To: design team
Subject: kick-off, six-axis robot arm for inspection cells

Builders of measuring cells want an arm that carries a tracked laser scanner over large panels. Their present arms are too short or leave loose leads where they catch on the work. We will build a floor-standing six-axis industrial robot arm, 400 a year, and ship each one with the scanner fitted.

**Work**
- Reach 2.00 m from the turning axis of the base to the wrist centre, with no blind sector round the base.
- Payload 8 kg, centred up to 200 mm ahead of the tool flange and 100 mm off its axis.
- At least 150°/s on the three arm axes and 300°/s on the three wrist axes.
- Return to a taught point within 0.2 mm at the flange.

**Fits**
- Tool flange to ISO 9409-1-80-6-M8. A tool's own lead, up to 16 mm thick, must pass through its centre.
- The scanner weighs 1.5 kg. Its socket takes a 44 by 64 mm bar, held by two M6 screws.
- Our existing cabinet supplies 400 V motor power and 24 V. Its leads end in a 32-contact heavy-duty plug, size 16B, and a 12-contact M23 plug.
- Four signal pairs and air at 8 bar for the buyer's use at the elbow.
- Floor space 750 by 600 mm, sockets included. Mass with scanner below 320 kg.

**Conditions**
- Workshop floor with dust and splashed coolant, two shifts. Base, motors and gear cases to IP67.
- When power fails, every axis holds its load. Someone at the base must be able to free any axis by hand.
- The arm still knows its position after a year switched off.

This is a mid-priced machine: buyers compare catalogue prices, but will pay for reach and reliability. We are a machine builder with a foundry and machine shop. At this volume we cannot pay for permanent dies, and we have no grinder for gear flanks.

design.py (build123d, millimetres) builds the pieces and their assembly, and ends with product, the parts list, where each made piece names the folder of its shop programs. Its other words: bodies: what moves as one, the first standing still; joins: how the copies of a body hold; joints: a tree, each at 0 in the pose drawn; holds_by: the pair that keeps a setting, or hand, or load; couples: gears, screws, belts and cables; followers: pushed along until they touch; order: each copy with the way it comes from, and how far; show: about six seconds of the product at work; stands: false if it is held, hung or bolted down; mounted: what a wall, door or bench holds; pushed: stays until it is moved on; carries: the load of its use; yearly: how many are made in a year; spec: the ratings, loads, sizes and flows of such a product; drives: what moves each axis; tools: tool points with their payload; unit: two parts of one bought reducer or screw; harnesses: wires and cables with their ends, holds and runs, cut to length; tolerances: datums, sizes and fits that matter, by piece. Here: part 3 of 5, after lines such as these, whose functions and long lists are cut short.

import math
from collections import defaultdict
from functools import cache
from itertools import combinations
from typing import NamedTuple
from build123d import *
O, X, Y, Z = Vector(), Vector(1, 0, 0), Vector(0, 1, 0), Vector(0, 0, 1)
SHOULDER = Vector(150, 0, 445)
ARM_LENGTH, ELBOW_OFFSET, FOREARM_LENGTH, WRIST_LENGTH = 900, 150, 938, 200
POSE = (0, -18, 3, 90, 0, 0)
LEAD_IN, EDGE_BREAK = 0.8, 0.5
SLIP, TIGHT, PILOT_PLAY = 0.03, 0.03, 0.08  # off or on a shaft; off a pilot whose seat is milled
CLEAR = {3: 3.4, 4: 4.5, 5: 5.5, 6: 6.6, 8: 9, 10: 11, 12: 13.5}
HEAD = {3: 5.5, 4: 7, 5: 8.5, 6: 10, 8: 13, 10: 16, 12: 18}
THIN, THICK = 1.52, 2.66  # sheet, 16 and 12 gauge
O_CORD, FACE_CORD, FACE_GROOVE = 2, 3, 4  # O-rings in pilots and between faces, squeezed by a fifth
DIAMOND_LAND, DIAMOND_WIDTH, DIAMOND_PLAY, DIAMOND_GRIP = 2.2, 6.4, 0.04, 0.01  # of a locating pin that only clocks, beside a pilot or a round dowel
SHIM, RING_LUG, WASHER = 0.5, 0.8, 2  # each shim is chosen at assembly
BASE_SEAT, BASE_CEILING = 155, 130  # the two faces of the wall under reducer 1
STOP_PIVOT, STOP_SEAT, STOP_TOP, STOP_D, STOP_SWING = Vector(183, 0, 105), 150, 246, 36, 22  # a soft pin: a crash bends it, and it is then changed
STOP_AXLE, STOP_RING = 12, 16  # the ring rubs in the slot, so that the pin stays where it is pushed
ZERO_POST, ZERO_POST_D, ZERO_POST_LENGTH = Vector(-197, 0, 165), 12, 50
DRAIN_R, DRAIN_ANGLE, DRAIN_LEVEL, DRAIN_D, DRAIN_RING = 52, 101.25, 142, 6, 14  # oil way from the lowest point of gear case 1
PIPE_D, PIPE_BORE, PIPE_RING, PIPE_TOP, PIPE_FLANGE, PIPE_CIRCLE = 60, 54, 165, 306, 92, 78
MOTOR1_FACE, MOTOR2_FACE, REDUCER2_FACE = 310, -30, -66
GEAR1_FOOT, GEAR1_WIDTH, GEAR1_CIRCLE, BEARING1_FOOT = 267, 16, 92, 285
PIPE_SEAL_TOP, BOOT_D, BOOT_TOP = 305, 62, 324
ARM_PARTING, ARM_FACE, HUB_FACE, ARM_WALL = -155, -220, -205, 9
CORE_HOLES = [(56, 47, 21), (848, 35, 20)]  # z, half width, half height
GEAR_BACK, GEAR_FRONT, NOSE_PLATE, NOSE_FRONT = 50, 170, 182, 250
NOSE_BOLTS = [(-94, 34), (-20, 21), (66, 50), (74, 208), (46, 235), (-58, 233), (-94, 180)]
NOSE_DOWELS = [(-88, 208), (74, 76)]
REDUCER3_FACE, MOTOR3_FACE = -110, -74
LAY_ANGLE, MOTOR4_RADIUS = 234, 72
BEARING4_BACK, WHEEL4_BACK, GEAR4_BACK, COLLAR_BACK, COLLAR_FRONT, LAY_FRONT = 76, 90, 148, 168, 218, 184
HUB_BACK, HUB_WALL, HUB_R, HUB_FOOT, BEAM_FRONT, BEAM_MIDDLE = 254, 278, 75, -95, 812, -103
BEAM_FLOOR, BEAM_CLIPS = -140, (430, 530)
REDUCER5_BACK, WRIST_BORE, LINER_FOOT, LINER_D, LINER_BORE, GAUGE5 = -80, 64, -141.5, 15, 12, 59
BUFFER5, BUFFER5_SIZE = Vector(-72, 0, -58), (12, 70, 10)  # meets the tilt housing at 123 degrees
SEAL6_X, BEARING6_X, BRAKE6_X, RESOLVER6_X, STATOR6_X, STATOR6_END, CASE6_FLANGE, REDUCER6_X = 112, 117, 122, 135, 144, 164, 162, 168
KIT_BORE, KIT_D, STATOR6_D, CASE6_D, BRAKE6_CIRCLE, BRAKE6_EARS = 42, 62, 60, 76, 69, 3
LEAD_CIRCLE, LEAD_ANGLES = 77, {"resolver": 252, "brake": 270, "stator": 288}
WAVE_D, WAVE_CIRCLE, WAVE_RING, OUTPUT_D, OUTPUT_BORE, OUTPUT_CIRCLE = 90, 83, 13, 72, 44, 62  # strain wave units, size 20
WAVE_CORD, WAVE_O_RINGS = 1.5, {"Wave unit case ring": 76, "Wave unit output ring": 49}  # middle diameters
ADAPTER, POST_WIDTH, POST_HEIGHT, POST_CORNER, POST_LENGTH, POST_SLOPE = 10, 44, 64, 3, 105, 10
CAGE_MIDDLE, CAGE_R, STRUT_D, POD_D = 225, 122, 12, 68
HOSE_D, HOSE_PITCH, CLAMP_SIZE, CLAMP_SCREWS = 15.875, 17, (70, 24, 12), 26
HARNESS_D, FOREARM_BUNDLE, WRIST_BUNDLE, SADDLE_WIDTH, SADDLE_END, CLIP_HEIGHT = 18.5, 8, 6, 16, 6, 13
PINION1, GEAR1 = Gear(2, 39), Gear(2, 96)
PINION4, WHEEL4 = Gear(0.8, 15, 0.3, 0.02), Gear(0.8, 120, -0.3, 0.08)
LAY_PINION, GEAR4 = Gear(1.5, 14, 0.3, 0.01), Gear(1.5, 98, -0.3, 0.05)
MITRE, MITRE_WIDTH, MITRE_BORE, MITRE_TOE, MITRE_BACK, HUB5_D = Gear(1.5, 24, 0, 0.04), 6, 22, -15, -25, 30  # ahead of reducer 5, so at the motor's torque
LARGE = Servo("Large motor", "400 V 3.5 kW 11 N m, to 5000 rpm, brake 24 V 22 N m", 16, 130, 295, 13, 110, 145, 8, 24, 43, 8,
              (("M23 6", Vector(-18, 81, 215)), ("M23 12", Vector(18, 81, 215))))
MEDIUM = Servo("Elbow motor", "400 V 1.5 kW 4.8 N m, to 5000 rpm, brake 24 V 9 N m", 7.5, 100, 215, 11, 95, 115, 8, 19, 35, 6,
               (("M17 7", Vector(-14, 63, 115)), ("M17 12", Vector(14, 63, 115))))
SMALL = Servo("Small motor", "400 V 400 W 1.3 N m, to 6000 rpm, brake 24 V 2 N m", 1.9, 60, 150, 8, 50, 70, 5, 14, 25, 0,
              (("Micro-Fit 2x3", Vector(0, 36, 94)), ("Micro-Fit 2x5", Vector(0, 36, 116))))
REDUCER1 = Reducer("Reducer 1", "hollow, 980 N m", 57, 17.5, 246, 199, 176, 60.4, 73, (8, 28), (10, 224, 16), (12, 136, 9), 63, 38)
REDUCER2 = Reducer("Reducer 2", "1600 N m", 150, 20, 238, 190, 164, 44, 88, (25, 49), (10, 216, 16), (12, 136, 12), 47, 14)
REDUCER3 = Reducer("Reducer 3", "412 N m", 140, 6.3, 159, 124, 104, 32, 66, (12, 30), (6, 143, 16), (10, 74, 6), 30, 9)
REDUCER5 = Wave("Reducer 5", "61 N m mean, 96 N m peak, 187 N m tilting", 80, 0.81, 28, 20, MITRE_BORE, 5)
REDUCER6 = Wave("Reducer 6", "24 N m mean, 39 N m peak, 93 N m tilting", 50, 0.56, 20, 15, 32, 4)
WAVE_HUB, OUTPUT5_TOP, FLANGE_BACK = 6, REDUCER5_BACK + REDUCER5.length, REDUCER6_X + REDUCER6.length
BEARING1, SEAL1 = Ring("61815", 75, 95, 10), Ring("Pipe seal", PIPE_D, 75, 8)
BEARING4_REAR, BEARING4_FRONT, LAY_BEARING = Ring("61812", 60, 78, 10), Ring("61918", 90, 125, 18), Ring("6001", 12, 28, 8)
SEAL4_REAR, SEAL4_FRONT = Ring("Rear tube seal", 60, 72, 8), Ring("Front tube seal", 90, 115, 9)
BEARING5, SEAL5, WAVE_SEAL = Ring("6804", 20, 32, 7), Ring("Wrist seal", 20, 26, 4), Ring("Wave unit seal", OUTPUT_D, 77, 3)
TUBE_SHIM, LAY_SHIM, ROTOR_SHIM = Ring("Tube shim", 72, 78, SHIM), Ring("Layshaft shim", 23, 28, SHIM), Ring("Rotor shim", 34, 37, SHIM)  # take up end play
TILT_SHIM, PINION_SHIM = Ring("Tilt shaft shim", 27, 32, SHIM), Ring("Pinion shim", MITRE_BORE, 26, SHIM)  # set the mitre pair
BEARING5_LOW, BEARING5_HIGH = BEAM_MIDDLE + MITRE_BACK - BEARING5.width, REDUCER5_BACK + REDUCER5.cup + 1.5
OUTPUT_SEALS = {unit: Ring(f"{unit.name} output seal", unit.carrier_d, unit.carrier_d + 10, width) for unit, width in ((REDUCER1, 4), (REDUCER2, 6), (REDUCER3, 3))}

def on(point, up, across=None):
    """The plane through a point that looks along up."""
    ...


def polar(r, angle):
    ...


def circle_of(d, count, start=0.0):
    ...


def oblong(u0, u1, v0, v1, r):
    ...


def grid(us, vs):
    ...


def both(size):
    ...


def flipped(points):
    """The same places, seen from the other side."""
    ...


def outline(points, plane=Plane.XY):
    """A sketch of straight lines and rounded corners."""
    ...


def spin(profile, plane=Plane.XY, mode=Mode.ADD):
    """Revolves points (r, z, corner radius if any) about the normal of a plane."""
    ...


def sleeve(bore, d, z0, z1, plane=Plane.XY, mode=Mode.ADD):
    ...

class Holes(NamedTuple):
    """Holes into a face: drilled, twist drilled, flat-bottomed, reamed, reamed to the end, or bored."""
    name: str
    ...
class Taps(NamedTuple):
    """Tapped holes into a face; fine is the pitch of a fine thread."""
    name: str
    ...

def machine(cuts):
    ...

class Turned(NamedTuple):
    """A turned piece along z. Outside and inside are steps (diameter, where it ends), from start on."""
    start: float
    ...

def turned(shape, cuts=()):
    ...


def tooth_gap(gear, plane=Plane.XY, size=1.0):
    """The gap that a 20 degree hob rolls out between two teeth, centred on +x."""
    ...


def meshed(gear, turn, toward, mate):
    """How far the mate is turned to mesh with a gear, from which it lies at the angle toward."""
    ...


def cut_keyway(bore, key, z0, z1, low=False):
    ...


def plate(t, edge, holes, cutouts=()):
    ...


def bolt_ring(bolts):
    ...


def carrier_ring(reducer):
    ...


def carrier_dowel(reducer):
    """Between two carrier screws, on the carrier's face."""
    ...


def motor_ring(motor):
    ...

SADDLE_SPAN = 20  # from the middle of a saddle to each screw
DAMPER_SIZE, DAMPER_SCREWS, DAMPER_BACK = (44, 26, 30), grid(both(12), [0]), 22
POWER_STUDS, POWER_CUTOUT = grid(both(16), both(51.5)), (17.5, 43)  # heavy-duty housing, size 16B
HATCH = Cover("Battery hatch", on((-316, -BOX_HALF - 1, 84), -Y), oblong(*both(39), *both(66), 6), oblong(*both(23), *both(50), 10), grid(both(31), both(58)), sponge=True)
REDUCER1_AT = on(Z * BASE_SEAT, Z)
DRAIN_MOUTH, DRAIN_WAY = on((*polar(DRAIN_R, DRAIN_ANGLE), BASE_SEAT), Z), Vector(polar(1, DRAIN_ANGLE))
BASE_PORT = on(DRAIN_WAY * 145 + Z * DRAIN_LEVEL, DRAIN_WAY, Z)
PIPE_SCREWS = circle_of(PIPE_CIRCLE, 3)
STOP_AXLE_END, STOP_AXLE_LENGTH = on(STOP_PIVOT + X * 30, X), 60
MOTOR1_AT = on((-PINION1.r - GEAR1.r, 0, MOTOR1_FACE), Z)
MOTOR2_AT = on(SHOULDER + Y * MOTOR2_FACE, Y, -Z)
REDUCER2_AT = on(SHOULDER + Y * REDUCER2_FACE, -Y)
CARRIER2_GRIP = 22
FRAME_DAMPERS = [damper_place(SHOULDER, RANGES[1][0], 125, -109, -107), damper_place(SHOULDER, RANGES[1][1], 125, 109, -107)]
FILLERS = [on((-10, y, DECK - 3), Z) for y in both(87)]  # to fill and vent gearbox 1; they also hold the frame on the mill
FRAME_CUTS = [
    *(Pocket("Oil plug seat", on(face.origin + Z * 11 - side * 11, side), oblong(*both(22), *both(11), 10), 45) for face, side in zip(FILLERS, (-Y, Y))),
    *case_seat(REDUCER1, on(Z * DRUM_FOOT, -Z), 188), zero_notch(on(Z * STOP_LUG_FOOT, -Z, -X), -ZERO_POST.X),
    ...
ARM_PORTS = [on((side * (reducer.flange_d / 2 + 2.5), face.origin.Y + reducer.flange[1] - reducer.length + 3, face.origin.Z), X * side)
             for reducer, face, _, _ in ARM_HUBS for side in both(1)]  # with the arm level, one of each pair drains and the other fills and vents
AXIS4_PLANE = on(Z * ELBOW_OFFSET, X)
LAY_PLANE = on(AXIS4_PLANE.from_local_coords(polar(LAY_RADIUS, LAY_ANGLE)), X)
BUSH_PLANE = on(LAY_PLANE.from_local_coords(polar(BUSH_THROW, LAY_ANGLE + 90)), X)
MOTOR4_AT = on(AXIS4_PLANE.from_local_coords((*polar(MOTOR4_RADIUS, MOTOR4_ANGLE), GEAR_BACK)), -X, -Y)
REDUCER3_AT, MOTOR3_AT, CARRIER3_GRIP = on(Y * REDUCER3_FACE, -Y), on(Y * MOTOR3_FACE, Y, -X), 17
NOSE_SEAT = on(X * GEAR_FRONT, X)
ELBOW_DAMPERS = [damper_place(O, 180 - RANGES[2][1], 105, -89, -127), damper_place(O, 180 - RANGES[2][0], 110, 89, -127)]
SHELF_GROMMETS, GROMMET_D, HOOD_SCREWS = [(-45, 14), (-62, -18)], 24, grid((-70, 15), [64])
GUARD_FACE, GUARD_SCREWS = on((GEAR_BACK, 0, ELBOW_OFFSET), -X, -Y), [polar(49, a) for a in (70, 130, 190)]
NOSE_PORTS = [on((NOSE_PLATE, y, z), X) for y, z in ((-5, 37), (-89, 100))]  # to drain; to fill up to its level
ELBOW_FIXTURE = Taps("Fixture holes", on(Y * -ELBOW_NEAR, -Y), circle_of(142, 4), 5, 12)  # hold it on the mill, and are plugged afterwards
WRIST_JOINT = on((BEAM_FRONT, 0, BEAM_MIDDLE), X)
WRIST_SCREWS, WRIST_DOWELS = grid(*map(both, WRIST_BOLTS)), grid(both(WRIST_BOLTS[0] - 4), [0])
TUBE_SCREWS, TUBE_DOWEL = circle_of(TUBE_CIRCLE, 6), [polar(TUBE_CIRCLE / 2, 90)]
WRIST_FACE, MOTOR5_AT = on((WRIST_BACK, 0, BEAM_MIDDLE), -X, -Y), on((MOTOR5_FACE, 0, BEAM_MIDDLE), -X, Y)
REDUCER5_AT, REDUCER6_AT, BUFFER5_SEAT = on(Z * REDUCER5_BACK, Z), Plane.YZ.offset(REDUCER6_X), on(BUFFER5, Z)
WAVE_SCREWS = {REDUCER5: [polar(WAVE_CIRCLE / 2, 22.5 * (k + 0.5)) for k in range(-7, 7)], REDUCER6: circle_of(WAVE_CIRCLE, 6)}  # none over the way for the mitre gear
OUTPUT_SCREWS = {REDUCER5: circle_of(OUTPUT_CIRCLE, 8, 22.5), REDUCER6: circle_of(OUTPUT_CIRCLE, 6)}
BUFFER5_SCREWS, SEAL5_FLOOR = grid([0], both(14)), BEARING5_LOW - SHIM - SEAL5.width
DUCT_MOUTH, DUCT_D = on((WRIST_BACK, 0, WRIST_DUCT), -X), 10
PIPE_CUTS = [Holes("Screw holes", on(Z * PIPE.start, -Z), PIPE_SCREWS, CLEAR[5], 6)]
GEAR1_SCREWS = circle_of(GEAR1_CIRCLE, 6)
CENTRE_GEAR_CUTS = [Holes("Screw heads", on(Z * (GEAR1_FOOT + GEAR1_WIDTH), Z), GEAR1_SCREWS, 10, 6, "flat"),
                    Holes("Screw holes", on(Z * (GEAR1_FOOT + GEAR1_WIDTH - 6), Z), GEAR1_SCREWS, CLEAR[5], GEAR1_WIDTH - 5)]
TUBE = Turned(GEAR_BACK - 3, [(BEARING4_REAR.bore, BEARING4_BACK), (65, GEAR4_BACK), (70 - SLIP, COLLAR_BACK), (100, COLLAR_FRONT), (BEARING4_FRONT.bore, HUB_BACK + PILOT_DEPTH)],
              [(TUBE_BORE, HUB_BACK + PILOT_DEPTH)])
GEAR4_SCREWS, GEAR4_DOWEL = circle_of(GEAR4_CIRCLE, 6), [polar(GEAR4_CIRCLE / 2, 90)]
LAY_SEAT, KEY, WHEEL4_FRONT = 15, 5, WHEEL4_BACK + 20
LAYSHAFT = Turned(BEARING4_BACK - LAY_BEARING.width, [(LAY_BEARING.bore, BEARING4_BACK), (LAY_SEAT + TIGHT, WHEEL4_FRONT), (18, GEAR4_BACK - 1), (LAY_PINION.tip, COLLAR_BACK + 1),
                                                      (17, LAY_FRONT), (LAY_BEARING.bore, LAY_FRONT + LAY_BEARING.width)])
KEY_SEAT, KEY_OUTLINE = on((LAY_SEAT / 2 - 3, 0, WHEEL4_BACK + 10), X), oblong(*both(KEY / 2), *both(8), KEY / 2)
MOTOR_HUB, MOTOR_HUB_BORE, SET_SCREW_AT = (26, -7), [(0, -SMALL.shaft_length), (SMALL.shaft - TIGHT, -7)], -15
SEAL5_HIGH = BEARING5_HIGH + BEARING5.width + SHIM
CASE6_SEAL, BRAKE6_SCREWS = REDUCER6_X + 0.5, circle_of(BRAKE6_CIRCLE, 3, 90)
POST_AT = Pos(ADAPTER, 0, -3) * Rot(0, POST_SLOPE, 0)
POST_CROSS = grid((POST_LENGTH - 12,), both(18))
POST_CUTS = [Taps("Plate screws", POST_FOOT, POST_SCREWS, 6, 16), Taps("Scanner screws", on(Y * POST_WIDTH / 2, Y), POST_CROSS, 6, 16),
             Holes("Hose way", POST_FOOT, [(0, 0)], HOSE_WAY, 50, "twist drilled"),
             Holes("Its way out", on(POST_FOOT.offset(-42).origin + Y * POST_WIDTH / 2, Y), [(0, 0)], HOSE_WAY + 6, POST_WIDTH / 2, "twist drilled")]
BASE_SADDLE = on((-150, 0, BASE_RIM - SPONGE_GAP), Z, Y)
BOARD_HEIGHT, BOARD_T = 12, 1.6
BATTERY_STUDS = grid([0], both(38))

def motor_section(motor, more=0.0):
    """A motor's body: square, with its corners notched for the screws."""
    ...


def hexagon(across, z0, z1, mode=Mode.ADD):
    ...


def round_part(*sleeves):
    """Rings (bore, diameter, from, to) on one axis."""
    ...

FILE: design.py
def make_button_screw(m, length):
    with BuildPart() as part:
        spin([(0, -length), (0.4 * m, -length), (m / 2, 0.1 * m - length), (m / 2, 0), (0.95 * m, 0), (0.86 * m, 0.22 * m), (0.4 * m, 0.55 * m), (0, 0.55 * m)])
        hexagon(m / 2 + 0.5, 0.2 * m, m, Mode.SUBTRACT)
    return part.part


def make_set_screw(m, length):
    with BuildPart() as part:
        sleeve(0, m, -length, 0)
        hexagon(m / 2, -0.4 * m, 0, Mode.SUBTRACT)
    return part.part


def make_dowel(d, length):
    return turned(Turned(0, [(d, length)]))


def make_diamond_pin(d, length):
    """Its upper half is relieved along x."""
    with BuildPart() as part:
        add(make_dowel(d + DIAMOND_GRIP, length))
        sleeve(d - DIAMOND_PLAY, 2 * d, length / 2, length, mode=Mode.SUBTRACT)
        land = math.sqrt(d ** 2 - DIAMOND_LAND ** 2) / 2
        for side in both(1):
            relief = [(DIAMOND_LAND / 2, land), (DIAMOND_WIDTH / 2, 0), (DIAMOND_LAND / 2, -land), (d, -d), (d, d)]
            extrude(outline([(side * u, v, 0) for u, v in relief], Plane.XY.offset(length / 2)), length, mode=Mode.SUBTRACT)
    return part.part


def make_pull_dowel():
    return turned(Turned(0, [(STOP_AXLE + TIGHT / 2, STOP_AXLE_LENGTH)], [(0, STOP_AXLE_LENGTH - 10), (6, STOP_AXLE_LENGTH)]))


def make_washer():
    return round_part((10.5, 20, 0, WASHER))


def make_stud(m, length):
    return round_part((0, m, 0, length))


def make_nut(m):
    across, body, height = {3: (5.5, 2.4, 4), 4: (7, 3.2, 5), 5: (8, 4.7, 6.2)}[m]
    with BuildPart() as part:
        hexagon(across, 0, body)
        sleeve(0, 0.9 * across, 0, height)
        Hole(m / 2)
    return part.part


def make_key(points, height):
    with BuildPart() as part:
        extrude(outline(points), height)
    return part.part


def make_o_ring(bore, cord):
    with BuildPart() as part:
        Torus((bore + cord) / 2, cord / 2)
    return part.part


def race(r, z, size, mode=Mode.ADD):
    """A row of balls or rollers, as one ring."""
    spin([(r - size, z), (r, z - size), (r + size, z), (r, z + size)], mode=mode)


def make_inner_ring(ring):
    section = ring.d - ring.bore
    with BuildPart() as part:
        Turned(0, [(ring.bore + 0.32 * section, ring.width)], [(ring.bore, ring.width)], min(EDGE_BREAK, section / 40)).revolve()
        race((ring.bore + ring.d) / 4, ring.width / 2, 0.17 * section + 0.06, Mode.SUBTRACT)
    return part.part


def make_outer_ring(ring):
    section = ring.d - ring.bore
    with BuildPart() as part:
        Turned(0, [(ring.d, ring.width)], [(ring.d - 0.3 * section, ring.width)], min(EDGE_BREAK, section / 40)).revolve()
        race((ring.bore + ring.d) / 4, ring.width / 2, 0.17 * section)
    return part.part


def make_shim(ring):
    return round_part((ring.bore + 0.1, ring.d - 0.1, 0, ring.width))


def make_lip_seal(ring):
    r, outer, w = ring.bore / 2, ring.d / 2, ring.width
    t = min(1, (outer - r) / 5)
    with BuildPart() as part:
        spin([(outer, 0), (outer, w), (r + t, w), (r - 0.2, 2 * t), (r + t, t / 2), (r + 2.5 * t, t / 2), (r + 2.5 * t, w - 2 * t), (outer - 1.5 * t, w - 2 * t), (outer - 1.5 * t, 0)])
    return part.part


def o_ring_groove(pilot, z):
    sleeve(pilot - 1.6 * O_CORD, pilot + 1, z - 0.65 * O_CORD, z + 0.65 * O_CORD, mode=Mode.SUBTRACT)


def make_pilot_ring(pilot):
    return make_o_ring(pilot - 1.6 * O_CORD, O_CORD)


def motor_layout(motor):
    """Bore, diameter and both ends of what lies inside a servomotor."""
    s, d, length = motor.side, motor.shaft + 1, motor.length
    return {"front": (d, 2.1 * d, 0, 0.06 * length), "stator": (0.5 * s, 0.8 * s, 0.12 * length, 0.56 * length), "brake": (0.4 * s, 0.8 * s, 0.62 * length, 0.77 * length),
            "rear": (d, 2.1 * d, 0.79 * length, 0.85 * length), "resolver": (0.32 * s, 0.6 * s, 0.87 * length, 0.93 * length)}


def make_motor_case(motor):
    inside = motor_layout(motor)
    back = inside["resolver"][2]
    with BuildPart() as part:
        extrude(outline(oblong(*both(motor.side / 2), *both(motor.side / 2), motor.side / 12)), motor.flange)
        extrude(outline(motor_section(motor, -0.5)), back)
        sleeve(0, motor.pilot - (PILOT_PLAY if motor is LARGE else SLIP), -6, 0)
        o_ring_groove(motor.pilot, -3.2)
        if motor is LARGE:
            with Locations(Z * 0.71 * motor.length):  # seam at the brake's housing
                add(plate(1.5, motor_section(motor, 1), [], [motor_section(motor, -1.3)]), mode=Mode.SUBTRACT)
        if motor is SMALL:
            extrude(outline(oblong(0, 18, 25, 44, 2), Plane.XY.offset(80)), back - 80)  # terminal box
        else:
            for plug, mouth in motor.sockets:  # angled sockets
                d = int(plug[1:3])
                extrude(outline(oblong(mouth.X - d / 2 - 2, mouth.X + d / 2 + 2, motor.side / 2 - 5, mouth.Y + d / 2 + 2, 4), Plane.XY.offset(mouth.Z + 14)), d + 4)
                sleeve(0, d, 0, 14, on(mouth, Z))
        sleeve(0, inside["stator"][1], inside["front"][3] + 2, inside["brake"][3], mode=Mode.SUBTRACT)
        sleeve(0, inside["front"][1], 0, back, mode=Mode.SUBTRACT)
        sleeve(0, motor.shaft + 2, -6, 0, mode=Mode.SUBTRACT)
        machine([Holes("Screw holes", Plane.XY.offset(motor.flange), motor_ring(motor), CLEAR[motor.screw], motor.flange, "flat")])
    return part.part


def make_motor_cap(motor):
    z, lid = motor_layout(motor)["resolver"][2], 0.97 * motor.length
    with BuildPart() as part:
        loft([outline(motor_section(motor, more), Plane.XY.offset(at)) for more, at in ((-0.5, z), (-0.5, z + 3), (-motor.side / 14, lid - 3))], ruled=True)
        extrude(outline(motor_section(motor, -1), Plane.XY.offset(lid - 3)), motor.length - lid + 1)
        for u, v in circle_of(0.78 * motor.side, 4, 45):
            sleeve(motor.side / 40, motor.side / 14, lid, motor.length + 1, on((u, v, 0), Z))
        sleeve(0, 0.64 * motor.side, z, lid - 3, mode=Mode.SUBTRACT)
    return part.part


def make_motor_stator(motor):
    bore, d, z0, z1 = motor_layout(motor)["stator"]
    return round_part((bore, d, z0 + 0.1 * d, z1 - 0.1 * d), (1.08 * bore, 0.92 * d, z0, z1))


def make_motor_part(motor, which):
    return round_part(motor_layout(motor)[which])


def shaft_key(motor, mode=Mode.ADD):
    extrude(outline(oblong(0, motor.shaft / 2 + 2.5, *both(motor.key / 2), 0), Plane.XY.offset(2 - motor.shaft_length)), motor.shaft_length - 12, mode=mode)


def shaft_tap(motor):
    return Taps("Centre hole", on(Z * -motor.shaft_length, -Z), [(0, 0)], 6, 16)


def make_motor_rotor(motor):
    inside = motor_layout(motor)
    with BuildPart() as part:
        sleeve(0, motor.shaft, -motor.shaft_length, 0)
        sleeve(0, inside["front"][0] - 0.06, -5, inside["resolver"][3])
        for which, short in (("stator", 0.1 * motor.side), ("brake", 2), ("resolver", 0)):
            bore, _, z0, z1 = inside[which]
            sleeve(0, bore - 1.2, z0 + short, z1 - short)
        sleeve(0, 1.25 * inside["front"][0], inside["front"][3] + 0.05, inside["rear"][2] - 0.05)
        if motor.key:
            shaft_key(motor)
            machine([shaft_tap(motor)])
        else:
            extrude(outline(oblong(motor.shaft / 2 - 1, motor.shaft, *both(motor.shaft), 0), Plane.XY.offset(-motor.shaft_length)), 17, mode=Mode.SUBTRACT)
    return part.part


MAIN_BEARINGS, DISCS, FIRST_STAGE = (0.25, 0.76), (0.375, 0.51), 0.88  # places in a reducer, as parts of its length
CASE_MOUTH = 8  # behind the carrier's face; the output seal lies flush in it


def cranks(reducer):
    return circle_of(2 * reducer.crank_r, 3, 60)


def make_reducer_case(reducer):
    m, (z0, z1) = reducer.case_bolts[0], reducer.flange
    with BuildPart() as part:
        sleeve(reducer.carrier_d + 0.6, reducer.pilot_d - PILOT_PLAY, CASE_MOUTH, 0.86 * reducer.length)
        sleeve(0, OUTPUT_SEALS[reducer].d, CASE_MOUTH, CASE_MOUTH + OUTPUT_SEALS[reducer].width, mode=Mode.SUBTRACT)
        sleeve(reducer.pilot_d - 4, reducer.flange_d, z0, z1)
        sleeve(reducer.pilot_d - 12, reducer.pilot_d - 9, 0.8 * reducer.length, reducer.length + 2)  # oil baffle over the first stage
        sleeve(2 * reducer.input_r + 1, reducer.pilot_d - 10, reducer.length + 0.5, reducer.length + 2)
        machine([Holes("Oil holes", Plane.XY.offset(reducer.length + 2), circle_of(0.68 * reducer.pilot_d, 6), reducer.pilot_d / 8, 2, "flat")])
        o_ring_groove(reducer.pilot_d, z1 + 5)
        for z in MAIN_BEARINGS:
            race(reducer.carrier_d / 2, z * reducer.length, reducer.length / 13, Mode.SUBTRACT)
        machine([Holes("Screw holes", on(Z * z0, -Z), bolt_ring(reducer.case_bolts), CLEAR[m], z1 - z0, "flat")])
        machine([Holes("Screw heads", on(Z * z0, -Z), bolt_ring(reducer.case_bolts), HEAD[m] + 1, m, "flat")])
    return part.part


def make_main_bearing(reducer):
    with BuildPart() as part:
        race(reducer.carrier_d / 2, 0, reducer.length / 13)
    return part.part


def carrier_taps(reducer):
    return Taps("Carrier screws", on(O, -Z), carrier_ring(reducer), reducer.carrier_bolts[0], 0.3 * reducer.length)


def make_reducer_carrier(reducer):
    length = reducer.length
    with BuildPart() as part:
        sleeve(reducer.bore, reducer.carrier_d - PILOT_PLAY, 0, 0.37 * length)
        sleeve(max(reducer.bore, 2 * reducer.input_r + 0.1), reducer.carrier_d - PILOT_PLAY, 0.645 * length, 0.86 * length)
        for u, v in circle_of(2 * reducer.crank_r + 4, 3):
            sleeve(0, 0.14 * reducer.carrier_d, 0.36 * length, 0.7 * length, on((u, v, 0), Z))
        for z in MAIN_BEARINGS:
            race(reducer.carrier_d / 2, z * length, length / 13 + 0.08, Mode.SUBTRACT)
        machine([Holes("Crank bearings", Plane.XY.offset(length), cranks(reducer), 0.09 * reducer.carrier_d, 0.645 * length, "flat")])
        machine([carrier_taps(reducer)])
        machine([Holes("Dowel hole", on(O, -Z), flipped(carrier_dowel(reducer)), 8.02, 12, "flat")])
        if reducer is REDUCER1:
            machine([Holes("Drain", on(O, -Z), flipped([polar(DRAIN_R, DRAIN_ANGLE)]), DRAIN_D, 0.37 * length, "flat")])
    return part.part


def make_cycloid_disc(reducer):
    holes = [(u, v, 0.14 * reducer.carrier_d + 4) for u, v in circle_of(2 * reducer.crank_r + 4, 3)] + [(u, v, 0.14 * reducer.carrier_d) for u, v in cranks(reducer)]
    r = reducer.carrier_d / 2 - 0.5
    return plate(0.13 * reducer.length, oblong(*both(r), *both(r), r), [(0, 0, reducer.bore + 4), *holes])


def make_crankshaft(reducer):
    length, d = reducer.length, reducer.carrier_d
    return round_part((0, 0.09 * d, 0.355 * length, length), (0, 0.14 * d, DISCS[0] * length, 0.64 * length), (0, 2 * (reducer.crank_r - reducer.input_r) - 0.6, FIRST_STAGE * length, length))


INPUT_GRIP, INPUT_REACH = 8, {REDUCER2: MOTOR2_FACE - REDUCER2_FACE, REDUCER3: MOTOR3_FACE - REDUCER3_FACE}


def make_input_gear(reducer, motor):
    """Keyed to the motor's shaft, and held by a screw in its end."""
    end = -INPUT_REACH[reducer] - reducer.length
    with BuildPart() as part:
        sleeve(0, 2 * reducer.input_r, end, -motor.shaft_length)
        sleeve(0, reducer.bore - 3, -motor.shaft_length - 8, -10)
        sleeve(0, motor.shaft + SLIP, -motor.shaft_length, -10, mode=Mode.SUBTRACT)
        sleeve(0, CLEAR[6], end, -motor.shaft_length, mode=Mode.SUBTRACT)
        sleeve(0, HEAD[6] + 1, end, -motor.shaft_length - INPUT_GRIP, mode=Mode.SUBTRACT)
        cut_keyway(motor.shaft, motor.key, -motor.shaft_length, -10)
    return part.part


SLEEVE_TAPS = Taps("Gear screws", Plane.XY.offset(GEAR1_FOOT), GEAR1_SCREWS, 5, 12)


def make_input_sleeve():
    with BuildPart() as part:
        sleeve(66, 2 * REDUCER1.input_r - SLIP, BASE_SEAT + 0.66 * REDUCER1.length, GEAR1_FOOT + 4)
        sleeve(70, 104, GEAR1_FOOT - 12, GEAR1_FOOT)
        machine([SLEEVE_TAPS])
    return part.part


MITRE_TAPS, WAVE5_TAPS = (Taps("Set screw", on((HUB5_D / 2, 0, z), X), [(0, 0)], 3, 4.5) for z in (MITRE_BACK + 3, WAVE_HUB + 3.5))

def make_mitre_gear():
    """Its apex is the origin, and it lies toward -z."""
    slant, c = MITRE.r * math.sqrt(2), math.sqrt(0.5)
    small, r = 1 - MITRE_WIDTH / slant, MITRE_BORE / 2
    point = lambda size, height: (size * c * (slant + height * MITRE.module), size * c * (height * MITRE.module - slant))
    virtual = MITRE._replace(teeth=MITRE.teeth / c)
    with BuildPart() as part:
        spin([point(small, -2), point(small, 1), point(1, 1), point(1, -1.6), (HUB5_D / 2, -20), (HUB5_D / 2, MITRE_BACK + 0.5), (13.5, MITRE_BACK + 0.5), (13, MITRE_BACK),
              (r, MITRE_BACK), (r, MITRE_TOE), (r + 0.8, MITRE_TOE)])
        gap = loft([tooth_gap(virtual, Plane((0, 0, -size * slant / c), x_dir=(c, 0, c), z_dir=(-c, 0, c)), size) for size in (1.03, small - 0.03)], mode=Mode.PRIVATE)
        with PolarLocations(0, MITRE.teeth):
            add(gap, mode=Mode.SUBTRACT)
        machine([MITRE_TAPS])
    return part.part


def output_taps(unit):
    return Taps("Output screws", Plane.XY.offset(unit.length), OUTPUT_SCREWS[unit], unit.screw, 2 * unit.screw)


def wave_groove(ring, face):
    sleeve(WAVE_O_RINGS[ring] - 2, WAVE_O_RINGS[ring] + 2, -0.8 * WAVE_CORD, 0, face, Mode.SUBTRACT)


def make_wave_case(unit):
    """Flexspline and the outer ring of the crossed roller bearing."""
    with BuildPart() as part:
        sleeve(OUTPUT_D + 0.1, WAVE_D - SLIP, 0, WAVE_RING)
        sleeve(0, WAVE_SEAL.d, WAVE_RING - WAVE_SEAL.width, WAVE_RING, mode=Mode.SUBTRACT)
        sleeve(50, OUTPUT_D + 1, 0, 0.8)
        sleeve(50, 51.6, 0, unit.cup)
        sleeve(OUTPUT_D - 5, OUTPUT_D + 2, 4, 8)
        wave_groove("Wave unit case ring", on(O, -Z))
        machine([Holes("Screw holes", Plane.XY.offset(WAVE_RING), WAVE_SCREWS[unit], CLEAR[3], WAVE_RING, "flat")])
    return part.part


def make_wave_output(unit):
    """Circular spline and the inner ring."""
    with BuildPart() as part:
        sleeve(52, OUTPUT_D, 1.5, unit.length)
        sleeve(OUTPUT_BORE, 54, unit.cup + 1, unit.length)
        sleeve(OUTPUT_D - 5.1, OUTPUT_D + 2, 3.97, 8.03, mode=Mode.SUBTRACT)
        wave_groove("Wave unit output ring", Plane.XY.offset(unit.length))
        machine([output_taps(unit)])
    return part.part


def make_wave_generator(unit):
    with BuildPart() as part:
        sleeve(unit.bore, 49.6, unit.cup - 7, unit.cup)
        sleeve(unit.bore, unit.bore + HUB5_D - MITRE_BORE, WAVE_HUB, unit.cup)
        if unit is REDUCER5:
            sleeve(unit.bore, 26, unit.cup, BEARING5_HIGH - REDUCER5_BACK)
            machine([WAVE5_TAPS])
        else:
            cut_keyway(unit.bore, KEY, WAVE_HUB, unit.cup, low=True)
    return part.part


KIT6 = {"brake": (KIT_D, BRAKE6_X, RESOLVER6_X), "resolver": (KIT_D, RESOLVER6_X, STATOR6_X - 1), "stator": (STATOR6_D, STATOR6_X, STATOR6_END)}


def make_kit_stator(which):
    """The standing part of brake, resolver or motor of axis 6, with the nose that its leads leave by."""
    d, z0, z1 = KIT6[which]
    with BuildPart() as part:
        sleeve(KIT_BORE, d - 2 * SLIP, z0, z1)
        extrude(outline(oblong(24, LEAD_CIRCLE / 2 + 4.2, *both(4.2), 4.1), on(Z * z0, Z, Vector(polar(1, LEAD_ANGLES[which])))), 7)
        if which == "brake":
            for u, v in BRAKE6_SCREWS:
                with Locations(on(Z * (z1 - BRAKE6_EARS), Z, Vector(u, v)).location):
                    add(plate(BRAKE6_EARS, oblong(26, CASE6_D / 2 - 0.3, *both(5), 3), [(BRAKE6_CIRCLE / 2, 0, CLEAR[3])]))
    return part.part


def make_kit_rotor(which):
    _, z0, z1 = KIT6[which]
    end = STATOR6_X if which == "resolver" else z1
    with BuildPart() as part:
        sleeve(REDUCER6.bore, KIT_BORE - 1, z0, end)
        cut_keyway(REDUCER6.bore, KEY, z0, end, low=True)
    return part.part


def make_fitting(thread, across, height, bore=0.0, reach=8):
    """A plug, gland, socket or button: a thread toward -z, a hexagon on the work, and a round nose above it."""
    with BuildPart() as part:
        sleeve(0, thread, -reach, 0)
        hexagon(across, 0, 4)
        if height > 4:
            spin([(0, 4), (0.47 * across, 4), (0.47 * across, height, 1.5), (0, height)])
        if bore:
            sleeve(0, bore, -reach, height, mode=Mode.SUBTRACT)
    return part.part


def make_socket(thread, across, height):
    with BuildPart() as part:
        add(make_fitting(thread, across, height, reach=14))
        sleeve(0.45 * thread, 0.75 * thread, 6, height, mode=Mode.SUBTRACT)
    return part.part


def make_brake_release_button():
    """It lies below a collar, so that no knock lets an axis fall."""
    with BuildPart() as part:
        add(make_fitting(16, 19, 12, reach=24))
        sleeve(0, 13, 7, 12, mode=Mode.SUBTRACT)
    return part.part


def make_lock_nut(thread, across):
    with BuildPart() as part:
        hexagon(across, 0, 4)
        Hole(thread / 2)
    return part.part


def make_power_socket():
    half, end = POWER_CUTOUT
    with BuildPart() as part:
        add(plate(4, oblong(*both(half + 4), *both(end + 13.5), 5), [(u, v, CLEAR[4]) for u, v in POWER_STUDS]))
        extrude(outline(oblong(*both(half + 3.5), *both(end + 3), 4)), 29)
        extrude(outline(oblong(*both(half - 0.5), *both(end - 1), 3), Plane.XY.offset(-12)), 47)
        extrude(outline(oblong(*both(half - 3.5), *both(end - 6), 2), Plane.XY.offset(22)), 13, mode=Mode.SUBTRACT)
        extrude(outline(oblong(*both(25), *both(6), 2), Plane.XY.offset(14)), 8)  # pivots of the locking lever
    return part.part


def make_battery():
    with BuildPart() as part:
        add(plate(3, oblong(*both(12), *both(44), 4), [(u, v, CLEAR[3]) for u, v in BATTERY_STUDS]))
        extrude(outline(oblong(*both(18), *both(30), 6)), 22)
    return part.part


def make_spacer():
    with BuildPart() as part:
        hexagon(5.5, 0, BOARD_HEIGHT)
        Hole(1.5)
    return part.part


def make_damper():
    length, width, height = DAMPER_SIZE
    with BuildPart() as part:
        add(plate(height, oblong(*both(length / 2), *both(width / 2), 4), [(u, v, CLEAR[6]) for u, v in DAMPER_SCREWS]))
        machine([Holes("Screw heads", Plane.XY.offset(height), DAMPER_SCREWS, 11, height - 10, "flat")])
    return part.part


def make_wrist_buffer():
    length, width, height = BUFFER5_SIZE
    with BuildPart() as part:
        add(plate(height, oblong(*both(length / 2), *both(width / 2), 4), [(u, v, CLEAR[4]) for u, v in BUFFER5_SCREWS]))
        machine([Holes("Screw heads", Plane.XY.offset(height), BUFFER5_SCREWS, 8, height - 5, "flat")])
    return part.part


def make_grommet(bore):
    return round_part((bore, GROMMET_D + 0.4, -9, 0), (bore, GROMMET_D + 5, 0, 2))


def make_duct_grommet():
    return round_part((WRIST_BUNDLE, DUCT_D + 0.4, -10, 0))


def make_trunk_boot():
    """Its hub is potted onto the trunk's single wires, and its skirt seals in the frame, which the pipe seal seals to the base."""
    return round_part((HARNESS_D, BOOT_D - 0.2, -5, 0), (HARNESS_D, HARNESS_D + 10, -14, 0), (BOOT_D - 5, BOOT_D - 0.2, -14, 0), (BOOT_D - 5, BOOT_D + 0.8, -14, -7))


def make_plain_bush(ring):
    return round_part((ring.bore + SLIP, ring.d + 2 * TIGHT, 0, ring.width))


def make_cable_clip(bundle):
    with BuildPart() as part:
        with BuildSketch(Plane.YZ):
            add(outline(oblong(*both(bundle / 2 + 2), 0, CLIP_HEIGHT + bundle / 2 + 2, 2)))
            with Locations((0, CLIP_HEIGHT)):
                Circle(bundle / 2, mode=Mode.SUBTRACT)
                Rectangle(1, bundle + 4, align=(Align.CENTER, Align.MIN), mode=Mode.SUBTRACT)
        extrude(amount=5, both=True)
        sleeve(0, 4, 0, 7, mode=Mode.SUBTRACT)
    return part.part


CAGE_NODES = [Z, -Z, *(Vector(*polar(2, a), 1 if a % 72 else -1).normalized() for a in range(0, 360, 36))]


def marker_pod():
    """With a seat for each of its round markers."""
    with BuildPart() as part:
        spin([(0, -20), (17, -20), (21, -4), (POD_D / 2, 2, 3), (POD_D / 2, 16, 3), (22, 24), (0, 24)])
        machine([Holes("Top markers", Plane.XY.offset(24), circle_of(24, 3), 8, 1, "flat"),
                 *(Holes("Rim marker", on((u, v, 9), Vector(u, v).normalized(), Z), [(0, 0)], 8, 1, "flat") for u, v in circle_of(POD_D, 6, 30))])
    return part.part


def make_scanner_cage():
    """Carbon struts between twelve marker pods."""
    pod = marker_pod()
    with BuildPart() as part:
        for a, b in combinations(CAGE_NODES, 2):
            if a.dot(b) > 0.4:
                sleeve(0, STRUT_D, 14, (b - a).length * CAGE_R - 14, Plane(a * CAGE_R, z_dir=b - a))
        add([Plane(node * CAGE_R, z_dir=node).location * pod for node in CAGE_NODES])
        add(make_scanner_head(), mode=Mode.SUBTRACT)
        extrude(outline(oblong(*both(POST_WIDTH / 2 + 0.5), *both(POST_HEIGHT / 2 + 0.5), 3), POST_TIP), -80, mode=Mode.SUBTRACT)
    return part.part


POST_TIP = Plane(Pos(-CAGE_MIDDLE, 0, 0) * POST_AT * Plane.YZ.offset(POST_LENGTH).location)


@cache
def make_scanner_head():
    """Laser between two cameras, looking to -z, with a socket for the adapter's post."""
    with BuildPart() as part:
        extrude(outline([(-108, -62, 8), (-50, -72, 20), (50, -78, 20), (92, -76, 12), (100, 20, 20), (70, 62, 20), (20, 50, 20), (-40, 16, 20), (-62, -28, 10), (-108, -36, 6)], Plane.XZ), 30, both=True)
        fillet(part.faces().filter_by(Plane.XZ).edges(), 5)
        for x, z, lean, d in ((-78, -56, -15, 44), (5, -66, 0, 34), (66, -66, 15, 44)):
            spin([(0, 0), (d / 2, 0), (d / 2, 24, 2), (d / 2 - 5, 24), (d / 2 - 6, 20), (0, 20)], on((x, 0, z), Vector(-polar(1, lean)[1], 0, -polar(1, lean)[0]), Y))
        sleeve(0, 13, 0, 66, on((-78, 24, -58), -Z))  # plug of its own cable
        extrude(outline(oblong(*both(POST_WIDTH / 2 + 6), *both(POST_HEIGHT / 2 + 4), 6), POST_TIP.offset(10)), -32)
        extrude(outline(oblong(-POST_WIDTH / 2 - 0.5, POST_WIDTH / 2, *both(POST_HEIGHT / 2 + 0.3), 2), POST_TIP), -40, mode=Mode.SUBTRACT)
        machine([Holes("Post screws", Plane(Pos(-CAGE_MIDDLE, 0, 0) * POST_AT * POST_CUTS[1].face.offset(6).location), POST_CROSS, CLEAR[6], 7)])
    return part.part


# ======== Where each copy goes, on which body, and in what order ========
# Plain dowels (m6) and bearing journals (k5) are tight by their tolerance, and are drawn at nominal size
# Cap screws are of class 12.9; they and the set screws get thread locker, and the layshaft's bushes retaining compound; neither is listed
# The nose, the wrist, the tilt housing and the case of motor 6 stand on liquid flange sealant, which is not listed
# Gear cases 1 to 4 hold oil; the wrist's hold grease, between lip seals; neither is drawn

AXIS2 = Pos(SHOULDER) * Rot(0, POSE[1], 0)
AXIS3 = AXIS2 * Pos(0, 0, ARM_LENGTH) * Rot(0, POSE[2], 0)
AXIS4 = AXIS3 * Pos(0, 0, ELBOW_OFFSET)
AXIS5 = AXIS4 * Pos(FOREARM_LENGTH, 0, 0)
AXIS6 = AXIS5 * Pos(WRIST_LENGTH, 0, 0)
PLACES, BODIES, JOINS, SCREWS = defaultdict(list), defaultdict(list, base=[]), [], {}


class Link(NamedTuple):
    """A body, and the coordinates in which things are placed on it."""
    body: str
    frame: Location

    def at(self, *point):
        return (self.frame * Pos(*point)).position

    def way(self, *direction):
        return self.at(*direction) - self.frame.position

    def turning(self, body):
        return Link(body, self.frame)

    def fit(self, piece, plane=Plane.XY, points=((0, 0),), turn=0, **joins):
        """Places copies of a piece on a plane, and gives their names."""
        names = []
        for u, v in points:
            PLACES[piece].append(self.frame * plane.location * Pos(u, v) * Rot(0, 0, turn))
            names.append(f"{piece}-{len(PLACES[piece])}")
            JOINS.extend([names[-1], other, how] for how, other in joins.items())
        BODIES[self.body] += names
        return names

    def step(self, names, side, travel):
        return {"put": names, "from": self.way(side), "travel": travel}

    def put(self, piece, plane=Plane.XY, points=((0, 0),), side=None, travel=40, **more):
        return self.step(self.fit(piece, plane, points, **more), side or plane.z_dir, travel)

    def screws(self, m, length, plane, points, head="Cap", travel=0):
        SCREWS[name := f"{head} screw M{m}x{length}"] = f"{'ISO4762' if head == 'Cap' else 'ISO7380'} M{m}x{length}"
        return self.put(name, plane, points, travel=travel or length + 15)

    def studs(self, m, length, face, points, into):
        """Clinched into a sheet from behind, so that they shut their holes."""
        SCREWS[name := f"Stud M{m}x{length}"] = f"STUD M{m}x{length}"
        return self.put(name, face.offset(-THICK), points, side=-face.z_dir, press=into)

    def nuts(self, m, face, points):
        SCREWS[name := f"Nut M{m}"] = f"ISO10511 M{m}"
        return self.put(name, face, points)

    def dowels(self, d, length, face, points, into):
        return self.put(f"Dowel {d}x{length}", face.offset(-length / 2), points, press=into)

    def diamond_pin(self, face, point, into, datum=(0, 0)):
        """Its relief points at the pilot or round dowel, so that it clocks the joint whatever their distance."""
        turn = math.degrees(math.atan2(point[1] - datum[1], point[0] - datum[0]))
        return self.put("Diamond pin 8x20", face.offset(-10), [point], turn=turn, press=into)

    def group(self, name, steps, side, travel):
        return [{"group": name, "steps": steps}, self.step([f"@{name}"], side, travel)]

    def bearing(self, ring, plane, link, shaft, side, travel):
        """The inner ring is tight on its shaft; the outer one slides into its seat."""
        return self.step(self.fit(f"Bearing {ring.name} outer ring", plane) + link.fit(f"Bearing {ring.name} inner ring", plane, press=shaft), side, travel)

    def cover(self, cover, *fittings):
        """Gasket, plate and screws; fittings go onto the plate beforehand."""
        sheet = self.put(cover.name, cover.under, travel=90)
        return [self.put(f"{cover.name} gasket", cover.seat, travel=90), *(self.group(cover.name.lower(), [sheet, *fittings], cover.seat.z_dir, 90) if fittings else [sheet]),
                self.screws(cover.m, 8 if cover.t == THIN else 2 * cover.m + 2, cover.top, cover.screws, "Button")]

    def bulkhead(self, piece, thread, cover, *points):
        return [self.put(piece, cover.top, points), self.put(f"Lock nut M{thread}", cover.under.offset(-4), points, side=-cover.seat.z_dir)]

    def motor(self, axis, motor, plane, pinion, turn=0):
        """The steps that build a motor up on the bench: pinion(rotor's link, rotor's name) adds what its shaft carries."""
        rotor, inside = self.turning(f"rotor {axis}"), motor_layout(motor)
        parts = [name for part in ("case", "cap", "stator", "brake", "resolver", "bearing") for name in self.fit(f"{motor.name} {part}", plane)]
        parts += self.fit(f"{motor.name} bearing", plane.offset(inside["rear"][2])) + rotor.fit(f"{motor.name} rotor", plane, turn=turn)
        return [{"put": parts}, self.put(f"{motor.name} O-ring", plane.offset(-3.2), side=-plane.z_dir, travel=60), *pinion(rotor, parts[-1])]

    def input_gear(self, reducer, motor, plane):
        return [self.put(f"{reducer.name} input gear", plane, side=-plane.z_dir),
                self.screws(6, 20, within(plane, 0, shaft_tap(motor).face.offset(INPUT_GRIP)), [(0, 0)], travel=reducer.length + 20)]

    def motor_screws(self, motor, plane):
        return self.screws(motor.screw, 25 if motor.screw == 8 else 16, plane.offset(motor.flange), motor_ring(motor), travel=motor.length + 30)

    def dampers(self, faces):
        return [step for face in faces for step in (self.put("Damper", face), self.screws(6, 20, face.offset(10), DAMPER_SCREWS))]

    def saddle(self, face):
        return [self.put("Harness saddle", face), self.screws(5, 10, face.offset(THIN), grid(both(SADDLE_SPAN), [0]), "Button")]

    def hub_screw(self, plane, turn=0):
        return self.put("Set screw M5x6", within(plane, turn, on((SMALL.shaft / 2 + 5, 0, SET_SCREW_AT), X)))

    def mitre_gear(self, plane, shaft, side, turn=0):
        return [self.put("Mitre gear", plane, side=side, turn=turn, press=shaft), self.put("Set screw M3x4", within(plane, turn, MITRE_TAPS.face))]

    def wave_unit(self, unit, plane, output, length, bench=()):
        """It goes on over its wave generator, with an O-ring at each face and a lip seal on its bearing; bench is what is pressed into it beforehand."""
        parts = output.fit(f"{unit.name} circular spline", plane) + self.fit(f"{unit.name} flexspline", plane)
        return [self.put("Wave unit case ring", plane.offset(0.4 * WAVE_CORD)),
                *(self.group(unit.name.lower(), [{"put": parts}, *bench], plane.z_dir, 50) if bench else [self.step(parts, plane.z_dir, 50)]),
                self.put(WAVE_SEAL.name, plane.offset(WAVE_RING - WAVE_SEAL.width), press=parts[1]), self.screws(3, length, plane.offset(WAVE_RING), WAVE_SCREWS[unit]),
                output.put("Wave unit output ring", plane.offset(unit.length - 0.4 * WAVE_CORD))]

    def hose_clamp(self, face):
        top = face.offset(2 * CLAMP_SIZE[2])
        return [self.put("Hose clamp half", face), self.put("Hose clamp half", on(top.origin, -face.z_dir, face.x_dir), side=face.z_dir),
                self.screws(5, 25, top.offset(-5.5), grid(both(CLAMP_SCREWS), [0]))]


BASE, FRAME, ARM, ELBOW = Link("base", Pos()), Link("frame", Pos()), Link("lower arm", AXIS2), Link("elbow", AXIS3)
FOREARM, WRIST, TILT, FLANGE = Link("forearm", AXIS4), Link("forearm", AXIS5), Link("tilt housing", AXIS5), Link("flange", AXIS6)
STOP, CENTRE, LAY, HOLLOW = BASE.turning("stop pin"), FRAME.turning("centre gear"), ELBOW.turning("layshaft"), ELBOW.turning("forearm")
INPUT5, ROTOR6, OUTPUT = WRIST.turning("tilt shaft"), TILT.turning("rotor 6"), TILT.turning("flange")


def reducer_steps(reducer, outer, outer_at, inner, inner_at, length, more=lambda: ([], [])):
    """A reducer goes into the link that takes its case, with its O-ring, and is screwed there."""
    name, size = reducer.name, reducer.length
    parts = outer.fit(f"{name} case", outer_at) + inner.fit(f"{name} carrier", inner_at) + inner.fit(f"{name} crankshaft", inner_at, cranks(reducer))
    for bearing, disc in zip(MAIN_BEARINGS, DISCS):
        parts += outer.fit(f"{name} main bearing", outer_at.offset(bearing * size)) + inner.fit(f"{name} cycloid disc", inner_at.offset(disc * size))
    parts += outer.fit(OUTPUT_SEALS[reducer].name, on(outer_at.offset(CASE_MOUTH + OUTPUT_SEALS[reducer].width).origin, -outer_at.z_dir), press=parts[0])
    own, later = more()
    ring = outer.put(f"{name} O-ring", outer_at.offset(reducer.flange[1] + 5), travel=120)
    return [*outer.group(name.lower(), [{"put": parts + own}, ring, *later], -outer_at.z_dir, 130),
            outer.screws(reducer.case_bolts[0], length, on(outer_at.offset(reducer.flange[0] + reducer.case_bolts[0]).origin, -outer_at.z_dir), bolt_ring(reducer.case_bolts))]


def face_ring(link, reducer, plane):
    return link.put(f"{reducer.name} face ring", plane.offset(-0.4 * FACE_CORD))


def carrier_screws(link, reducer, plane, grip, length):
    return link.screws(reducer.carrier_bolts[0], length, on(plane.offset(-grip).origin, -plane.z_dir), carrier_ring(reducer))


PINION1_TURN = meshed(GEAR1, 0, 180, PINION1)
LAY_TURN = meshed(GEAR4, 0, LAY_ANGLE, LAY_PINION)
STAGE4_WAY = LAY_PLANE.to_local_coords(MOTOR4_AT.origin)
PINION4_TURN = 180 - meshed(WHEEL4, LAY_TURN, math.degrees(math.atan2(STAGE4_WAY.Y, STAGE4_WAY.X)), PINION4)
PINION5_AT, MITRE_AT = on(Z * BEAM_MIDDLE, X, -Y), on(Z * BEAM_MIDDLE, Z)
PLATE_TOP = on(Z * BASE_SADDLE.origin.Z, Z)
HATCH_INSIDE = on(HATCH.under.origin, Y)
SCANNER_AT = on(X * CAGE_MIDDLE, Z)


def within(outer, turn, inner):
    """A plane that is given in a piece's own coordinates, where that piece stands on outer."""
    return Plane(outer.location * Rot(0, 0, turn) * inner.location)


ORDER = [
    # Axis 1
    {"put": BASE.fit("Base")},
    BASE.diamond_pin(REDUCER1_AT, *carrier_dowel(REDUCER1), "Base-1"),
    *STOP.group("stop pin", [{"put": STOP.fit("Stop pin", on(STOP_PIVOT, Z))}, STOP.put("Stop pin O-ring", on(STOP_PIVOT + Z * STOP_RING, Z), side=-Z)], Z, 60),
    BASE.put("Pull dowel", STOP_AXLE_END.offset(-STOP_AXLE_LENGTH), travel=70, press="Base-1"),
    BASE.put(f"Dowel {ZERO_POST_D}x{ZERO_POST_LENGTH}", on(ZERO_POST, Z), press="Base-1"), BASE.put("Drain O-ring", DRAIN_MOUTH.offset(-0.4 * O_CORD)),
    BASE.put("Oil plug", BASE_PORT),
    *FRAME.group("frame", [
        {"put": FRAME.fit("Frame")},
        FRAME.put(SEAL1.name, on(Z * (PIPE_SEAL_TOP - SEAL1.width), Z), side=-Z, travel=130, press="Frame-1"),
        *reducer_steps(REDUCER1, FRAME, REDUCER1_AT, BASE, REDUCER1_AT, 25, lambda: (CENTRE.fit("Reducer 1 input sleeve"), [
            CENTRE.put("Centre gear"), CENTRE.screws(5, 20, CENTRE_GEAR_CUTS[1].face, GEAR1_SCREWS),
            FRAME.bearing(BEARING1, on(Z * BEARING1_FOOT, Z), CENTRE, "Centre gear-1", Z, 20)])),
        *(FRAME.put("Oil plug", face) for face in (FRAME_PORT, *FILLERS)), *FRAME.dampers(FRAME_DAMPERS)], Z, 120),
    carrier_screws(BASE, REDUCER1, REDUCER1_AT, BASE_SEAT - BASE_CEILING, 45),
    *BASE.group("pipe", [{"put": BASE.fit("Cable pipe")}, BASE.put("Pipe O-ring", on(Z * PIPE_RING, Z), travel=170)], -Z, 320), BASE.screws(5, 12, PIPE_CUTS[0].face, PIPE_SCREWS),
    {"put": FRAME.fit("Trunk boot", on(Z * BOOT_TOP, Z), press="Frame-1"), "path": [Z * 18, Y * 130]},
    *FRAME.group("motor 1", FRAME.motor(1, LARGE, MOTOR1_AT, lambda rotor, shaft: [
        rotor.put("Motor 1 pinion", MOTOR1_AT, side=-Z, turn=PINION1_TURN, press=shaft)], PINION1_TURN), Z, 70),
    FRAME.motor_screws(LARGE, MOTOR1_AT),
    # Axis 2
    FRAME.diamond_pin(REDUCER2_AT, *carrier_dowel(REDUCER2), "Frame-1"), face_ring(FRAME, REDUCER2, REDUCER2_AT),
    *ARM.group("lower arm", [
        {"put": ARM.fit("Lower arm")},
        *reducer_steps(REDUCER2, ARM, on(Y * REDUCER2_FACE, -Y), FRAME, REDUCER2_AT, 30),
        *reducer_steps(REDUCER3, ARM, on((0, REDUCER3_FACE, ARM_LENGTH), -Y), ELBOW, REDUCER3_AT, 20),
        *(ARM.put("Oil plug", face) for face in ARM_PORTS),
        *(ARM.put(name, on((0, ARM_FACE + 4, z), -Y), glue="Lower arm-1") for name, (z, _, _) in zip(("Lower core plug", "Upper core plug"), CORE_HOLES))], -Y, 100),
    carrier_screws(FRAME, REDUCER2, REDUCER2_AT, CARRIER2_GRIP, 45),
    *FRAME.group("motor 2", FRAME.motor(2, LARGE, MOTOR2_AT, lambda rotor, shaft: rotor.input_gear(REDUCER2, LARGE, MOTOR2_AT)), Y, 240),
    FRAME.motor_screws(LARGE, MOTOR2_AT),
    # Axes 3 and 4
    *ELBOW.group("elbow", [
        {"put": ELBOW.fit("Elbow housing")}, face_ring(ELBOW, REDUCER3, REDUCER3_AT),
        ELBOW.diamond_pin(REDUCER3_AT, *carrier_dowel(REDUCER3), "Elbow housing-1"),
        ELBOW.dowels(8, 20, NOSE_SEAT, NOSE_DOWELS[:1], "Elbow housing-1"), ELBOW.diamond_pin(NOSE_SEAT, NOSE_DOWELS[1], "Elbow housing-1", NOSE_DOWELS[0]),
        ELBOW.put("Layshaft bush", BUSH_PLANE.offset(LAYSHAFT.start - SHIM), travel=120, turn=LAY_ANGLE - 90, press="Elbow housing-1"),
        ELBOW.put(TUBE_SHIM.name, AXIS4_PLANE.offset(BEARING4_BACK - BEARING4_REAR.width - SHIM), travel=120), ELBOW.put(LAY_SHIM.name, LAY_PLANE.offset(LAYSHAFT.start - SHIM), travel=120),
        ELBOW.bearing(BEARING4_REAR, AXIS4_PLANE.offset(BEARING4_BACK - BEARING4_REAR.width), HOLLOW, "Forearm tube-1", X, 120),
        {"group": "layshaft", "steps": [
            {"put": LAY.fit("Layshaft", LAY_PLANE, turn=LAY_TURN)}, LAY.put("Key", within(LAY_PLANE, LAY_TURN, KEY_SEAT)),
            LAY.put("Layshaft wheel", LAY_PLANE, side=-X, travel=50, turn=LAY_TURN, press="Layshaft-1"),
            ELBOW.bearing(LAY_BEARING, LAY_PLANE.offset(LAYSHAFT.start), LAY, "Layshaft-1", -X, 15)]},
        {"put": ["@layshaft"], "path": [ELBOW.way(20, 0, 0), ELBOW.way(0, 5, 0), ELBOW.way(100, 0, 0)]},  # its wheel passes beside the lip
        *ELBOW.group("tube", [
            {"put": HOLLOW.fit("Forearm tube", AXIS4_PLANE)},
            HOLLOW.put("Dowel 8x20", AXIS4_PLANE.offset(COLLAR_BACK - 10), GEAR4_DOWEL, side=-X, press="Forearm tube-1"),
            HOLLOW.dowels(8, 20, AXIS4_PLANE.offset(TUBE.end), TUBE_DOWEL, "Forearm tube-1"),
            HOLLOW.put("Tube gear", AXIS4_PLANE, side=-X, travel=130), HOLLOW.screws(6, 30, on((GEAR4_BACK, 0, ELBOW_OFFSET), -X), GEAR4_SCREWS),
            ELBOW.bearing(BEARING4_FRONT, AXIS4_PLANE.offset(COLLAR_FRONT), HOLLOW, "Forearm tube-1", X, 60)], X, 140),
        ELBOW.bearing(LAY_BEARING, LAY_PLANE.offset(LAY_FRONT), LAY, "Layshaft-1", X, 100),
        *ELBOW.group("nose", [{"put": ELBOW.fit("Gear case nose")},
                              ELBOW.put("Layshaft bush", BUSH_PLANE.offset(LAY_FRONT - SHIM), side=-X, turn=LAY_ANGLE - 90, press="Gear case nose-1")], X, 110),
        ELBOW.screws(8, 25, on(X * NOSE_PLATE, X), NOSE_BOLTS),
        ELBOW.put(SEAL4_FRONT.name, AXIS4_PLANE.offset(NOSE_FRONT - 1 - SEAL4_FRONT.width), press="Gear case nose-1"),
        ELBOW.put(SEAL4_REAR.name, GUARD_FACE.offset(-1 - SEAL4_REAR.width), press="Elbow housing-1"),
        ELBOW.put("Tube guard", GUARD_FACE), ELBOW.screws(4, 10, GUARD_FACE.offset(THICK), GUARD_SCREWS, "Button"),
        *ELBOW.group("motor 4", ELBOW.motor(4, SMALL, MOTOR4_AT, lambda rotor, shaft: [
            rotor.put("Motor 4 pinion", MOTOR4_AT, side=X, turn=PINION4_TURN, press=shaft), rotor.hub_screw(MOTOR4_AT, PINION4_TURN)], PINION4_TURN), -X, 70),
        ELBOW.motor_screws(SMALL, MOTOR4_AT),
        *(ELBOW.put("Oil plug", face) for face in NOSE_PORTS), ELBOW.put("Set screw M5x6", ELBOW_FIXTURE.face, ELBOW_FIXTURE.points), *ELBOW.dampers(ELBOW_DAMPERS)], Y, 80),
    ELBOW.put("Washer M10", on(Y * (REDUCER3_FACE + CARRIER3_GRIP), Y), carrier_ring(REDUCER3)), carrier_screws(ELBOW, REDUCER3, REDUCER3_AT, CARRIER3_GRIP + WASHER, 35),
    *ELBOW.group("motor 3", ELBOW.motor(3, MEDIUM, MOTOR3_AT, lambda rotor, shaft: rotor.input_gear(REDUCER3, MEDIUM, MOTOR3_AT)), Y, 280),
    ELBOW.motor_screws(MEDIUM, MOTOR3_AT),
    *FOREARM.group("forearm", [
        {"put": FOREARM.fit("Forearm")},
        *({"put": FOREARM.fit("Forearm cable clip", on((x, 0, BEAM_FLOOR), Z)), "path": [FOREARM.way(0, 0, 20), FOREARM.way(400, 0, 0)]} for x in BEAM_CLIPS),
        FOREARM.screws(4, 16, on(Z * (BEAM_FLOOR - 12), -Z), grid(BEAM_CLIPS, [0]), "Button")], X, 40),
    FOREARM.screws(8, 35, on(X * HUB_WALL, X), TUBE_SCREWS, travel=200),
    # Axes 5 and 6
    FOREARM.dowels(8, 20, WRIST_JOINT, WRIST_DOWELS[:1], "Forearm-1"), FOREARM.diamond_pin(WRIST_JOINT, WRIST_DOWELS[1], "Forearm-1", WRIST_DOWELS[0]),
    *WRIST.group("wrist", [
        {"put": WRIST.fit("Wrist housing")}, WRIST.put("Wrist buffer", BUFFER5_SEAT), WRIST.screws(4, 12, BUFFER5_SEAT.offset(5), BUFFER5_SCREWS),
        WRIST.put("Duct grommet", DUCT_MOUTH, press="Wrist housing-1"),
        WRIST.put(SEAL5.name, on(Z * (BEARING5_LOW - SHIM), -Z), side=Z, travel=90, press="Wrist housing-1"), WRIST.put(TILT_SHIM.name, on(Z * (BEARING5_LOW - SHIM), Z), travel=90),
        *WRIST.group("tilt shaft", [
            {"put": INPUT5.fit("Tilt shaft")}, *INPUT5.mitre_gear(MITRE_AT, "Tilt shaft-1", -Z, 180 / MITRE.teeth),
            INPUT5.put("Reducer 5 wave generator", REDUCER5_AT, press="Tilt shaft-1"), INPUT5.put("Set screw M3x4", within(REDUCER5_AT, 0, WAVE5_TAPS.face)),
            WRIST.bearing(BEARING5, on(Z * BEARING5_LOW, Z), INPUT5, "Tilt shaft-1", -Z, 20),
            TILT.bearing(BEARING5, on(Z * BEARING5_HIGH, Z), INPUT5, "Tilt shaft-1", Z, 20)], Z, 100),
        TILT.put(TILT_SHIM.name, on(Z * (SEAL5_HIGH - SHIM), Z)),
        # The cap is pressed in on the bench, where an anvil passes through the flexspline and backs the circular spline
        *WRIST.wave_unit(REDUCER5, REDUCER5_AT, TILT, 20, TILT.group("cap", [
            {"put": TILT.fit("Wrist cap", press="Reducer 5 circular spline-1")}, TILT.put(SEAL5.name, on(Z * SEAL5_HIGH, Z), side=-Z, press="Wrist cap-1")], Z, 40)),
        TILT.put("Wrist liner", travel=110, press="Wrist cap-1"),
        *WRIST.group("motor 5", WRIST.motor(5, SMALL, MOTOR5_AT, lambda rotor, shaft: [
            *rotor.group("spindle", [{"put": rotor.fit("Motor 5 spindle", MOTOR5_AT, press=shaft)}, rotor.put(PINION_SHIM.name, PINION5_AT.offset(MITRE_BACK - SHIM)),
                                     *rotor.mitre_gear(PINION5_AT, "Motor 5 spindle-1", X)], X, 40),
            rotor.hub_screw(MOTOR5_AT)]), -X, 130),

        WRIST.motor_screws(SMALL, MOTOR5_AT),
